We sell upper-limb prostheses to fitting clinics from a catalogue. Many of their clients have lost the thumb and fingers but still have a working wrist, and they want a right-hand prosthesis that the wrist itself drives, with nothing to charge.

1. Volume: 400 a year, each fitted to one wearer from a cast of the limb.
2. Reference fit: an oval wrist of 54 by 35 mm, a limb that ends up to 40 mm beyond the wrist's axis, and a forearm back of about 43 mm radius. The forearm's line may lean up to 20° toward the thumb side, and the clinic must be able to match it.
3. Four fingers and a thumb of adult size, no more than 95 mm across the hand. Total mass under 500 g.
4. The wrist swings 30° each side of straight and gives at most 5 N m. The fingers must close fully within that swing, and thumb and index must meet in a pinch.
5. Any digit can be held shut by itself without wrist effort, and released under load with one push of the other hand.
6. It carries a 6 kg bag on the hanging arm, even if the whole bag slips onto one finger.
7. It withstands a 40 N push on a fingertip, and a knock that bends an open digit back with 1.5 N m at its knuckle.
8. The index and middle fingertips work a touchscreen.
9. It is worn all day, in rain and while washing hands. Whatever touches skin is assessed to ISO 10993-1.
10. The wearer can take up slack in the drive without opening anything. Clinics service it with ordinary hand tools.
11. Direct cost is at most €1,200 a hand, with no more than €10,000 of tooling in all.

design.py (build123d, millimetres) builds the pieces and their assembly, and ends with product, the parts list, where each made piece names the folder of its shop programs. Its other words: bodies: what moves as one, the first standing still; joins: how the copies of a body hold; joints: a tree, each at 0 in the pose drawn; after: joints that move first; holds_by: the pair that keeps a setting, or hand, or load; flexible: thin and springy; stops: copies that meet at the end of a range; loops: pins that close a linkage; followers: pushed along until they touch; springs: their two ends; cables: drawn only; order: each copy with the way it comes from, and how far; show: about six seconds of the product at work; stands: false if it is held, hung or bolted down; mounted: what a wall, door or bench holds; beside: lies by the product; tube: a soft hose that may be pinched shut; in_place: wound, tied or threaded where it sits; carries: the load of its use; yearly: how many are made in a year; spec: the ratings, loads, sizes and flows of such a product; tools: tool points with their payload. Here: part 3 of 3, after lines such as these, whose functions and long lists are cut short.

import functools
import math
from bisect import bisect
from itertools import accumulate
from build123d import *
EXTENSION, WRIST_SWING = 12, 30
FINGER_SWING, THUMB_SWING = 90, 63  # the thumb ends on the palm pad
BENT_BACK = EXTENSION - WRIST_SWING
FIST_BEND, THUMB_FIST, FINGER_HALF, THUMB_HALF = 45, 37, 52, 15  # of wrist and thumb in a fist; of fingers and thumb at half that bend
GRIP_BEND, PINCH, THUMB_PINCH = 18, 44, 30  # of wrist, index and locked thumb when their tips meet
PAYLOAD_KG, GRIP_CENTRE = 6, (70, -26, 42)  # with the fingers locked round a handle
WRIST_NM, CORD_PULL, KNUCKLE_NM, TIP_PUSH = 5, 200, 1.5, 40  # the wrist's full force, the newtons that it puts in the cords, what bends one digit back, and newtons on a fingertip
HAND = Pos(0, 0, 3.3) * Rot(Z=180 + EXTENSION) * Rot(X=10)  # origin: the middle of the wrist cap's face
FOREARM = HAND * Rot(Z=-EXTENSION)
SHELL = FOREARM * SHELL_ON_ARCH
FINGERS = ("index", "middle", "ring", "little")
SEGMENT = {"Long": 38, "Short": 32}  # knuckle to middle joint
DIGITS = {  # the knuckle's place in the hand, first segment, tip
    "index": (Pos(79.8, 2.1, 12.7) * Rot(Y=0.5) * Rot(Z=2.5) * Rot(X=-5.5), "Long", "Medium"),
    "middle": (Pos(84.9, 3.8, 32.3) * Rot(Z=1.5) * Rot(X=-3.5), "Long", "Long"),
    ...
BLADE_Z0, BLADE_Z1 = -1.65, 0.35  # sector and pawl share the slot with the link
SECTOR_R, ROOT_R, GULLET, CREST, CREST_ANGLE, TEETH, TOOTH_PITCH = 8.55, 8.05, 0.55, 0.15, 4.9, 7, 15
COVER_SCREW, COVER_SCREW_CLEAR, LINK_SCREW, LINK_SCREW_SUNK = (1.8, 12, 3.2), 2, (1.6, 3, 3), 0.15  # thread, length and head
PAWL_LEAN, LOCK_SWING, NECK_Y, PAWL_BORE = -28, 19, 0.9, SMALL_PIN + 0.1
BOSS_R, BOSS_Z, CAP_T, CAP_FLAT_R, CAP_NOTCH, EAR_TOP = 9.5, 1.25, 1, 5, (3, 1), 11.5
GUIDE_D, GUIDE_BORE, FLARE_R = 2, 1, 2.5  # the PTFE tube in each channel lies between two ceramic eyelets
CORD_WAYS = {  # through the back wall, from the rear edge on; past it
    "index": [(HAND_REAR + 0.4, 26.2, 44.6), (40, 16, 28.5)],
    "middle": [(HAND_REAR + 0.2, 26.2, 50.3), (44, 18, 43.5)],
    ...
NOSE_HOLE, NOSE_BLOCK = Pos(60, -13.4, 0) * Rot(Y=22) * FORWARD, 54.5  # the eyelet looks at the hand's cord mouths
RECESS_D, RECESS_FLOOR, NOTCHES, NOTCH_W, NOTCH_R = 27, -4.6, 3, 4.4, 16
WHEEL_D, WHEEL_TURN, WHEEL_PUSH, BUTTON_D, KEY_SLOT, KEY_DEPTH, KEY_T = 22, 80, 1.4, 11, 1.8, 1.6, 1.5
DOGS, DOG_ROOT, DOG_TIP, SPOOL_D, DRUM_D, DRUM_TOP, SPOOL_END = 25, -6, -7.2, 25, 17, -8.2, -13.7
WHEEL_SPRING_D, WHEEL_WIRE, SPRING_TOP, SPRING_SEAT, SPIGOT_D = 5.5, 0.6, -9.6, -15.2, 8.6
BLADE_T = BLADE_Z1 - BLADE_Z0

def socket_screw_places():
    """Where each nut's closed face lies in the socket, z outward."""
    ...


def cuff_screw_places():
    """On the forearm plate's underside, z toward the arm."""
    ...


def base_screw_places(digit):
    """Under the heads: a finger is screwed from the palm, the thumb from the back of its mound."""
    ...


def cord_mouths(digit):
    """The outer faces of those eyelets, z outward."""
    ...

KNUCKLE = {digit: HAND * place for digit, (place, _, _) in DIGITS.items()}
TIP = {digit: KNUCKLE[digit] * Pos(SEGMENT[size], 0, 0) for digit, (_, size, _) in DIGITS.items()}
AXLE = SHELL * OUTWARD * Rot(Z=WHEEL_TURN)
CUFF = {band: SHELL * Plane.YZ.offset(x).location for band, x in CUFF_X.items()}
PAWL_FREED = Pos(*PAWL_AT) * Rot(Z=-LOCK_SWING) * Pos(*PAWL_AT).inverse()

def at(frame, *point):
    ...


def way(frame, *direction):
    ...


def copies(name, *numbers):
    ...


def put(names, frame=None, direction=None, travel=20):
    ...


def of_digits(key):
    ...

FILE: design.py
def made(material, finish, *names, **more):
    return {name: {"folder": name.lower().replace(" ", "_"), "material": material, "finish": finish, **more} for name in names}


def knuckles_at(angle, *digits):
    return {f"{digit} knuckle": angle for digit in digits}


def locks_at(angle, *digits):
    return {f"{digit} lock": angle for digit in digits}


def stainless(name, **more):
    return {"bought": name, "material": "stainless steel 304", "finish": "stainless steel", **more}


def small_screw(name, pitch, d, length, head):
    return stainless(name, grams=round(0.02 * length, 2), threads=[{"male": True, "d": d, "pitch": pitch, "from": [0, 0, (d - head) / 2], "to": [0, 0, -length]}])


SHELL_INSERTS, PLATE_INSERTS, SPOOL_INSERT = copies("Insert", *range(1, 7)), copies("Insert", *range(7, 11)), "Insert-11"
PAINT, GREEN_RUBBER = "#586d61 paint", "#566b5f rubber"

product = {
    "name": "Wrist-driven hand prosthesis with finger locks",
    "yearly": 400,
    "pieces": {
        **made("PA12", PAINT, "Hand body", "Arch", "Forearm shell", "Forearm plate", "Wheel", "Wrist cap", "Long cover", "Short cover"),
        **made("PA12", "white plastic", "Spool", "Long core", "Medium core", "Short core"),
        **made("PA12", "black plastic", "Cuff bar"),
        **made("HDPE", "black plastic", "Socket"),
        **made("silicone", GREEN_RUBBER, "Medium sleeve", "Short sleeve", "Palm pad"),
        **made("silicone", "black rubber", "Long sleeve"),  # both black sleeves are carbon-filled, to work a touchscreen
        **made("silicone", "black rubber", "Touch sleeve", folder="medium_sleeve"),
        **made("stainless steel 420", "stainless steel", "Knuckle base", "Pawl", "Wrist screw"),
        **made("stainless steel 303", "stainless steel", "Long frame", "Short frame", "Tip fork", "Cord post"),
        **made("stainless steel 316L", "stainless steel", "Wrist barrel", "Socket nut"),  # they lie toward the skin, and sweat draws little nickel from them
        **made("stainless steel 304", "stainless steel", "Key"),
        **made("phosphor bronze", "bronze", "Knuckle bush", "Link spacer"),
        **made("acetal (POM)", "black plastic", "Spring arbor", "Knuckle arbor"),
        **made("aluminium 6061-T6", "black paint", "Wheel button"),
        **made("stainless spring steel 301", "stainless steel", "Return spring", "Knuckle spring", "Long link", "Short link", "Thrust plate"),
        **made("stainless steel 304", "stainless steel", "Detent spring", "Wheel spring"),
        **made("fabric", "#101a3c fabric", "Front band", "Rear band"),

        **made("fabric", "black fabric", "Front strap", "Rear strap", "Front binding", "Rear binding", "Front hook tape", "Rear hook tape"),  # the straps are loop tape
        **made("foam", "black foam", "Liner"),
        "Joint pin": stainless("hardened dowel pin ISO 8734 2.5x10 C1", material="stainless steel 420", grams=0.38),  # the middle joints are packed with waterproof PTFE grease
        "Cross pin": stainless("ISO2338 2x10"), "Pawl pin": stainless("ISO2338 2x8"),
        "Stop pin": stainless("coiled spring pin 1.5x6 A2", grams=0.06), "Detent ball": stainless("BALL 3"),
        **{f"{digit.title()} guide": {"bought": "PTFE tube 1 x 2, cut to length", "material": "PTFE", "finish": "white plastic", "tube": GUIDE_D, "flexible": True, "grams": 0.4}
           for digit in DIGITS},
        "Nose eyelet": {"bought": "polished ceramic thread-guide eyelet 2.4 x 4.6 x 4", "material": "ceramic", "finish": "black plastic", "grams": 0.17},
        "Cord eyelet": {"bought": "polished ceramic thread-guide eyelet 1 x 3 x 3", "material": "ceramic", "finish": "black plastic", "grams": 0.06},
        "Wrist bush": {"bought": "flanged plain bush ISO 3547 10 x 12 x 7, bronze-backed, PTFE-lined", "material": "phosphor bronze", "finish": "bronze", "grams": 3},
        "Wrist washer": {"bought": "thrust washer 11 x 16 x 0.5, bronze-backed, PTFE-lined", "material": "phosphor bronze", "finish": "bronze", "grams": 0.4},
        "Link screw": small_screw("countersunk cross-recess screw DIN 965 M1.6x3 A2", 0.35, *LINK_SCREW),
        "Cover screw": small_screw("countersunk thread-forming screw for plastics 1.8x12 A2", -0.7, *COVER_SCREW),
        "Base screw": stainless("ISO7380 M2.5x10"), "Socket screw": stainless("ISO7380 M2.5x3"),
        "Arch screw": stainless("ISO7380 M3x12"), "Plate screw": stainless("ISO10642 M3x8"), "Wheel screw": stainless("ISO7380 M3x5"),
        "Cuff screw": stainless("ISO10642 M3x10"), "Insert": {"bought": "INSERT M3x4"}, "Cord screw": stainless("ISO7045 M2x3"),
    },
    "bodies": {
        "forearm": ["Forearm shell-1", "Forearm plate-1", "Arch-1"],
        "wheel": ["Wheel-1", "Spool-1", SPOOL_INSERT, "Wheel screw-1", "Wheel button-1"],
        "hand": ["Hand body-1", "Wrist bush-1", "Wrist washer-1", "Palm pad-1", "Socket-1", *copies("Socket screw", 1, 2, 3), *copies("Socket nut", 1, 2, 3), *of_digits("in hand")],
        **dict(of_digits("bodies")),
    },
    "joins": [
        # The knurled brass inserts are melted in with a hot tip
        *([insert, "Forearm shell-1", "press"] for insert in SHELL_INSERTS), *([insert, "Forearm plate-1", "press"] for insert in PLATE_INSERTS), [SPOOL_INSERT, "Spool-1", "press"],
        ["Wrist barrel-1", "Arch-1", "press"], ["Wheel button-1", "Wheel-1", "press"], *([nut, "Hand body-1", "press"] for nut in copies("Socket nut", 1, 2, 3)),
        ["Wrist cap-1", "Wrist screw-1", "glue"], ["Wrist washer-1", "Hand body-1", "glue"],
        ["Nose eyelet-1", "Forearm shell-1", "glue"], *([f"Liner-{n}", f"Cuff bar-{n}", "glue"] for n in (1, 2)),
        ["Wrist bush-1", "Hand body-1", "press"], ["Palm pad-1", "Hand body-1", "press"],  # the pad's six soft studs are squeezed into the screw wells
        *([f"{band} band-1", other, "sew"] for band in CUFF for other in (f"{band} strap-1", *copies(f"{band} binding", 1, 2))),
        *([f"{band} hook tape-1", f"{band} strap-1", "sew"] for band in CUFF),  # only its root is sewn: the rest is peeled off to open the cuff
        *of_digits("joins"),
    ],
    "joints": [
        {"name": "wrist", "type": "hinge", "on": "forearm", "moves": "hand", "at": at(HAND, 0, 0, EAR_TOP - 2), "axis": way(HAND, 0, 0, -1),
         "range": [BENT_BACK, EXTENSION + WRIST_SWING], "holds_by": "hand"},  # the wearer's wrist; off the arm, the cords and the return springs
        {"name": "tension", "type": "turn-slide", "on": "forearm", "moves": "wheel", "at": at(AXLE, 0, 0, RECESS_FLOOR - 1), "axis": way(AXLE, 0, 0, -1),
         "range": {"slide": [0, WHEEL_PUSH]}, "after": {"tension.slide": WHEEL_PUSH}, "holds_by": ["Spool-1", "Forearm shell-1"]},  # it turns only until the cords are taut
        *of_digits("joints"),
    ],
    "stops": [*({"joint": "wrist", "at": EXTENSION + side * WRIST_SWING, "between": ["Hand body-1", "Arch-1"]} for side in (-1, 1)),
              {"joint": "tension.slide", "at": 0, "between": ["Spool-1", "Forearm shell-1"]},
              {"joint": "tension.slide", "at": WHEEL_PUSH, "between": ["Spool-1", "Forearm plate-1"]}, *of_digits("stops")],
    "loops": of_digits("loops"),
    "followers": of_digits("followers"),
    "springs": [{"copy": "Wheel spring-1", "from": ["forearm", at(AXLE, 0, 0, SPRING_SEAT)], "to": ["wheel", at(AXLE, 0, 0, SPRING_TOP)]}, *of_digits("springs")],
    # There is no supply, motor, sensor or board: the wearer's wrist powers the hand, through five braided polyethylene cords.
    # They cross the wrist 21 to 29 above its axis and pull 9 to 15 from the knuckles' axes: a degree of wrist shuts the fingers about 2 degrees.
    # A cord only pulls: the springs open the digits, and a locked digit leaves its cord slack. So no couple ties the knuckles to the wrist
    # The thumb's cord runs round its post and back to the hand: the thumb goes at half speed, and shuts outside the fingers.
    "cables": of_digits("cables"),
    # Every screw that runs in a metal thread gets a medium threadlocker. The cords are knotted in the spool before it goes in, and threaded at the end:
    # the thumb's is tied to its eye; each finger's takes a turn and a half round its post, is drawn to length, clamped and tied off. The steps leave this out
    "order": [
        *of_digits("order"),
        {"group": "hand", "steps": [
            put("Hand body-1"), put("Wrist bush-1", HAND, (0, 0, 1), 8), put("Wrist washer-1", HAND, (0, 0, -1)),
            *(put(f"{digit.title()} guide-1") | {"in_place": "threaded"} for digit in DIGITS),
            *(put(f"Cord eyelet-{n}", HAND * mouth, (0, 0, 1), 8) for n, mouth in enumerate((mouth for digit in DIGITS for mouth in cord_mouths(digit)), 1)),
            *(step for n, (digit, k) in reversed(list(enumerate(KNUCKLE.items(), 1))) for step in (
                put(f"@{digit}", k, (1, 0, 0), 35), put(copies("Base screw", 2 * n - 1, 2 * n), HAND * base_screw_places(digit)[0], (0, 0, 1)))),
            put("Palm pad-1", HAND, (0, -1, 0), 8), put("Socket-1", HAND, (-1, 0, 0), 60),
            *(step for n, place in enumerate(socket_screw_places(), 1) for step in (
                put(f"Socket nut-{n}", HAND * place, (0, 0, -1), 8), put(f"Socket screw-{n}", HAND * place, (0, 0, 1))))]},
        {"group": "spool", "steps": [put("Spool-1"), put(SPOOL_INSERT, AXLE, (0, 0, 1))]},
        {"group": "plate", "steps": [put("Forearm plate-1"), *(put(insert, SHELL * place, (0, 0, 1)) for insert, place in zip(PLATE_INSERTS, cuff_screw_places()))]},
        *({"group": f"{band} cuff", "steps": [
            put(f"{band} band-1"), put(f"{band} strap-1", place, (0, 0, 1), 30), put(f"{band} hook tape-1", place, (0, 0, 1), 30),
            put(f"{band} binding-1", place, (0, 0, -1)), put(f"{band} binding-2", place, (0, 0, 1))]} for band, place in CUFF.items()),
        put("Forearm shell-1"), put("Nose eyelet-1", SHELL * NOSE_HOLE, (0, 0, 1)), put(SHELL_INSERTS, SHELL, (0, -1, 0)),
        put("@spool", SHELL, (0, -1, 0), 30), put("Wheel-1", SHELL, (0, 1, 0)),
        put("Wheel screw-1", SHELL, (0, 1, 0)), put("Wheel button-1", SHELL, (0, 1, 0)), put("Wheel spring-1", SHELL, (0, -1, 0)),
        put("@plate", SHELL, (0, -1, 0), 30), put(copies("Plate screw", 1, 2), SHELL, (0, -1, 0)),
        put("Arch-1", SHELL, (0, -1, 0), 30), put(copies("Arch screw", 1, 2, 3, 4), SHELL, (0, -1, 0)),
        put("Wrist barrel-1", HAND, (0, 0, 1), 16), put("Thrust plate-1", HAND, (0, 0, -1)), put("@hand", HAND, (1, 0, 0), 30),
        put("Wrist screw-1", HAND, (0, 0, -1)), put("Wrist cap-1", HAND, (0, 0, -1)),
        *(step for n, band in enumerate(CUFF, 1) for step in (
            put(f"@{band} cuff", SHELL, (0, -1, 0)), put(f"Cuff bar-{n}", SHELL, (0, -1, 0)),
            *(put(f"Cuff screw-{j}", SHELL * cuff_screw_places()[j - 1], (0, 0, 1)) for j in (2 * n - 1, 2 * n)), put(f"Liner-{n}", SHELL, (0, -1, 0)))),
        put("Key-1", Pos(), (-1, 0, 0), 60),
    ],
    "show": [
        {"move": {"wrist": BENT_BACK, "tension.slide": WHEEL_PUSH}, "seconds": 0.5},  # bent right back; the wheel takes up the slack
        {"move": {"tension.turn": 4 * 360 / DOGS}, "seconds": 0.5},
        {"move": {"tension.slide": 0}, "seconds": 0.2},
        {"move": {"wrist": BENT_BACK + FIST_BEND / 2, **knuckles_at(FINGER_HALF, *FINGERS), "thumb knuckle": THUMB_HALF}, "seconds": 0.6},  # the wrist bends, and shuts the fist
        {"move": {"wrist": BENT_BACK + FIST_BEND, **knuckles_at(FINGER_SWING, *FINGERS), "thumb knuckle": THUMB_FIST}, "seconds": 0.6},
        {"move": locks_at(LOCK_SWING, *FINGERS[1:]), "seconds": 0.3},  # three fingers are locked; they stay shut as the wrist goes back
        {"move": {"wrist": BENT_BACK + FIST_BEND / 2, "index knuckle": FINGER_HALF, "thumb knuckle": THUMB_HALF}, "seconds": 0.4},
        {"move": {"wrist": BENT_BACK, **knuckles_at(0, "index", "thumb")}, "seconds": 0.4},
        {"move": {"thumb knuckle": THUMB_PINCH}, "seconds": 0.4},  # the thumb is set by hand and locked, and the wrist brings the index onto its tip
        {"move": {"wrist": BENT_BACK + GRIP_BEND, "index knuckle": PINCH, **locks_at(LOCK_SWING, "thumb")}, "seconds": 0.9},
        {"move": {"wrist": BENT_BACK, "index knuckle": 0, **locks_at(0, *DIGITS)}, "seconds": 0.6},
        {"move": knuckles_at(0, *DIGITS), "seconds": 0.7},
    ],
    "tools": [{"on": "Long frame-2", "at": at(HAND, *GRIP_CENTRE), "payload_kg": PAYLOAD_KG}],
    "stands": False, "mounted": ["Forearm plate-1"], "beside": ["Key-1"],  # worn: the cuff straps the plate to the forearm, and the stump in its socket shares the load
    # A bag on the hanging arm, as the hand, wrist and arch feel it. What it does to the hooked fingers and their locks is among the loads below.
    "carries": [{"on": copies("Tip fork", 1, 2, 3, 4), "newtons": 10 * PAYLOAD_KG, "way": way(HAND, 1, 0, 0)}],
    "spec": {
        "grams": 420,
        "loads": [
            {"joint": "wrist", "newton_metres": WRIST_NM},  # the wrist's full force on its stops, and in a grip: the cords' pull beside the pivot, and on the spool
            {"on": "Wrist barrel-1", "newtons": CORD_PULL, "at": at(FOREARM, 0, 0, CORD_WAYS["middle"][0][2]), "way": way(FOREARM, -1, 0, 0)},
            {"on": "Spool-1", "newtons": CORD_PULL, "at": at(SHELL, 0, DRUM_TOP - 2, DRUM_D / 2), "way": way(SHELL, 1, 0, 0)},
            *({"on": f"Tip fork-{n}", "newtons": round(1000 * KNUCKLE_NM / SEGMENT[DIGITS[digit][1]]), "at": at(TIP[digit], 0, 0, 0), "way": way(TIP[digit], 0, 1, 0)}
              for n, digit in ((1, "index"), (5, "thumb"))),  # a long and a short digit are bent back, open
            *({"on": core, "newtons": TIP_PUSH, "at": at(TIP[digit], 25, -9, 0), "way": way(TIP[digit], 0, 1, 0)}
              for core, digit in (("Medium core-1", "index"), ("Medium core-3", "thumb"))),  # and pushed on their pads, which loads the links
            *({"on": copy, "newtons": round(1000 * KNUCKLE_NM / ROOT_R), "at": at(place, -GULLET, ROOT_R, BLADE_Z1 - BLADE_T / 2), "way": way(place, side, 0, 0)}
              for copy, place, side in (("Knuckle base-1", KNUCKLE["index"], -1), ("Pawl-1", KNUCKLE["index"] * PAWL_FREED, 1))),  # and locked: tooth and pawl, with two thirds of the bag on one finger
        ],
    },
}
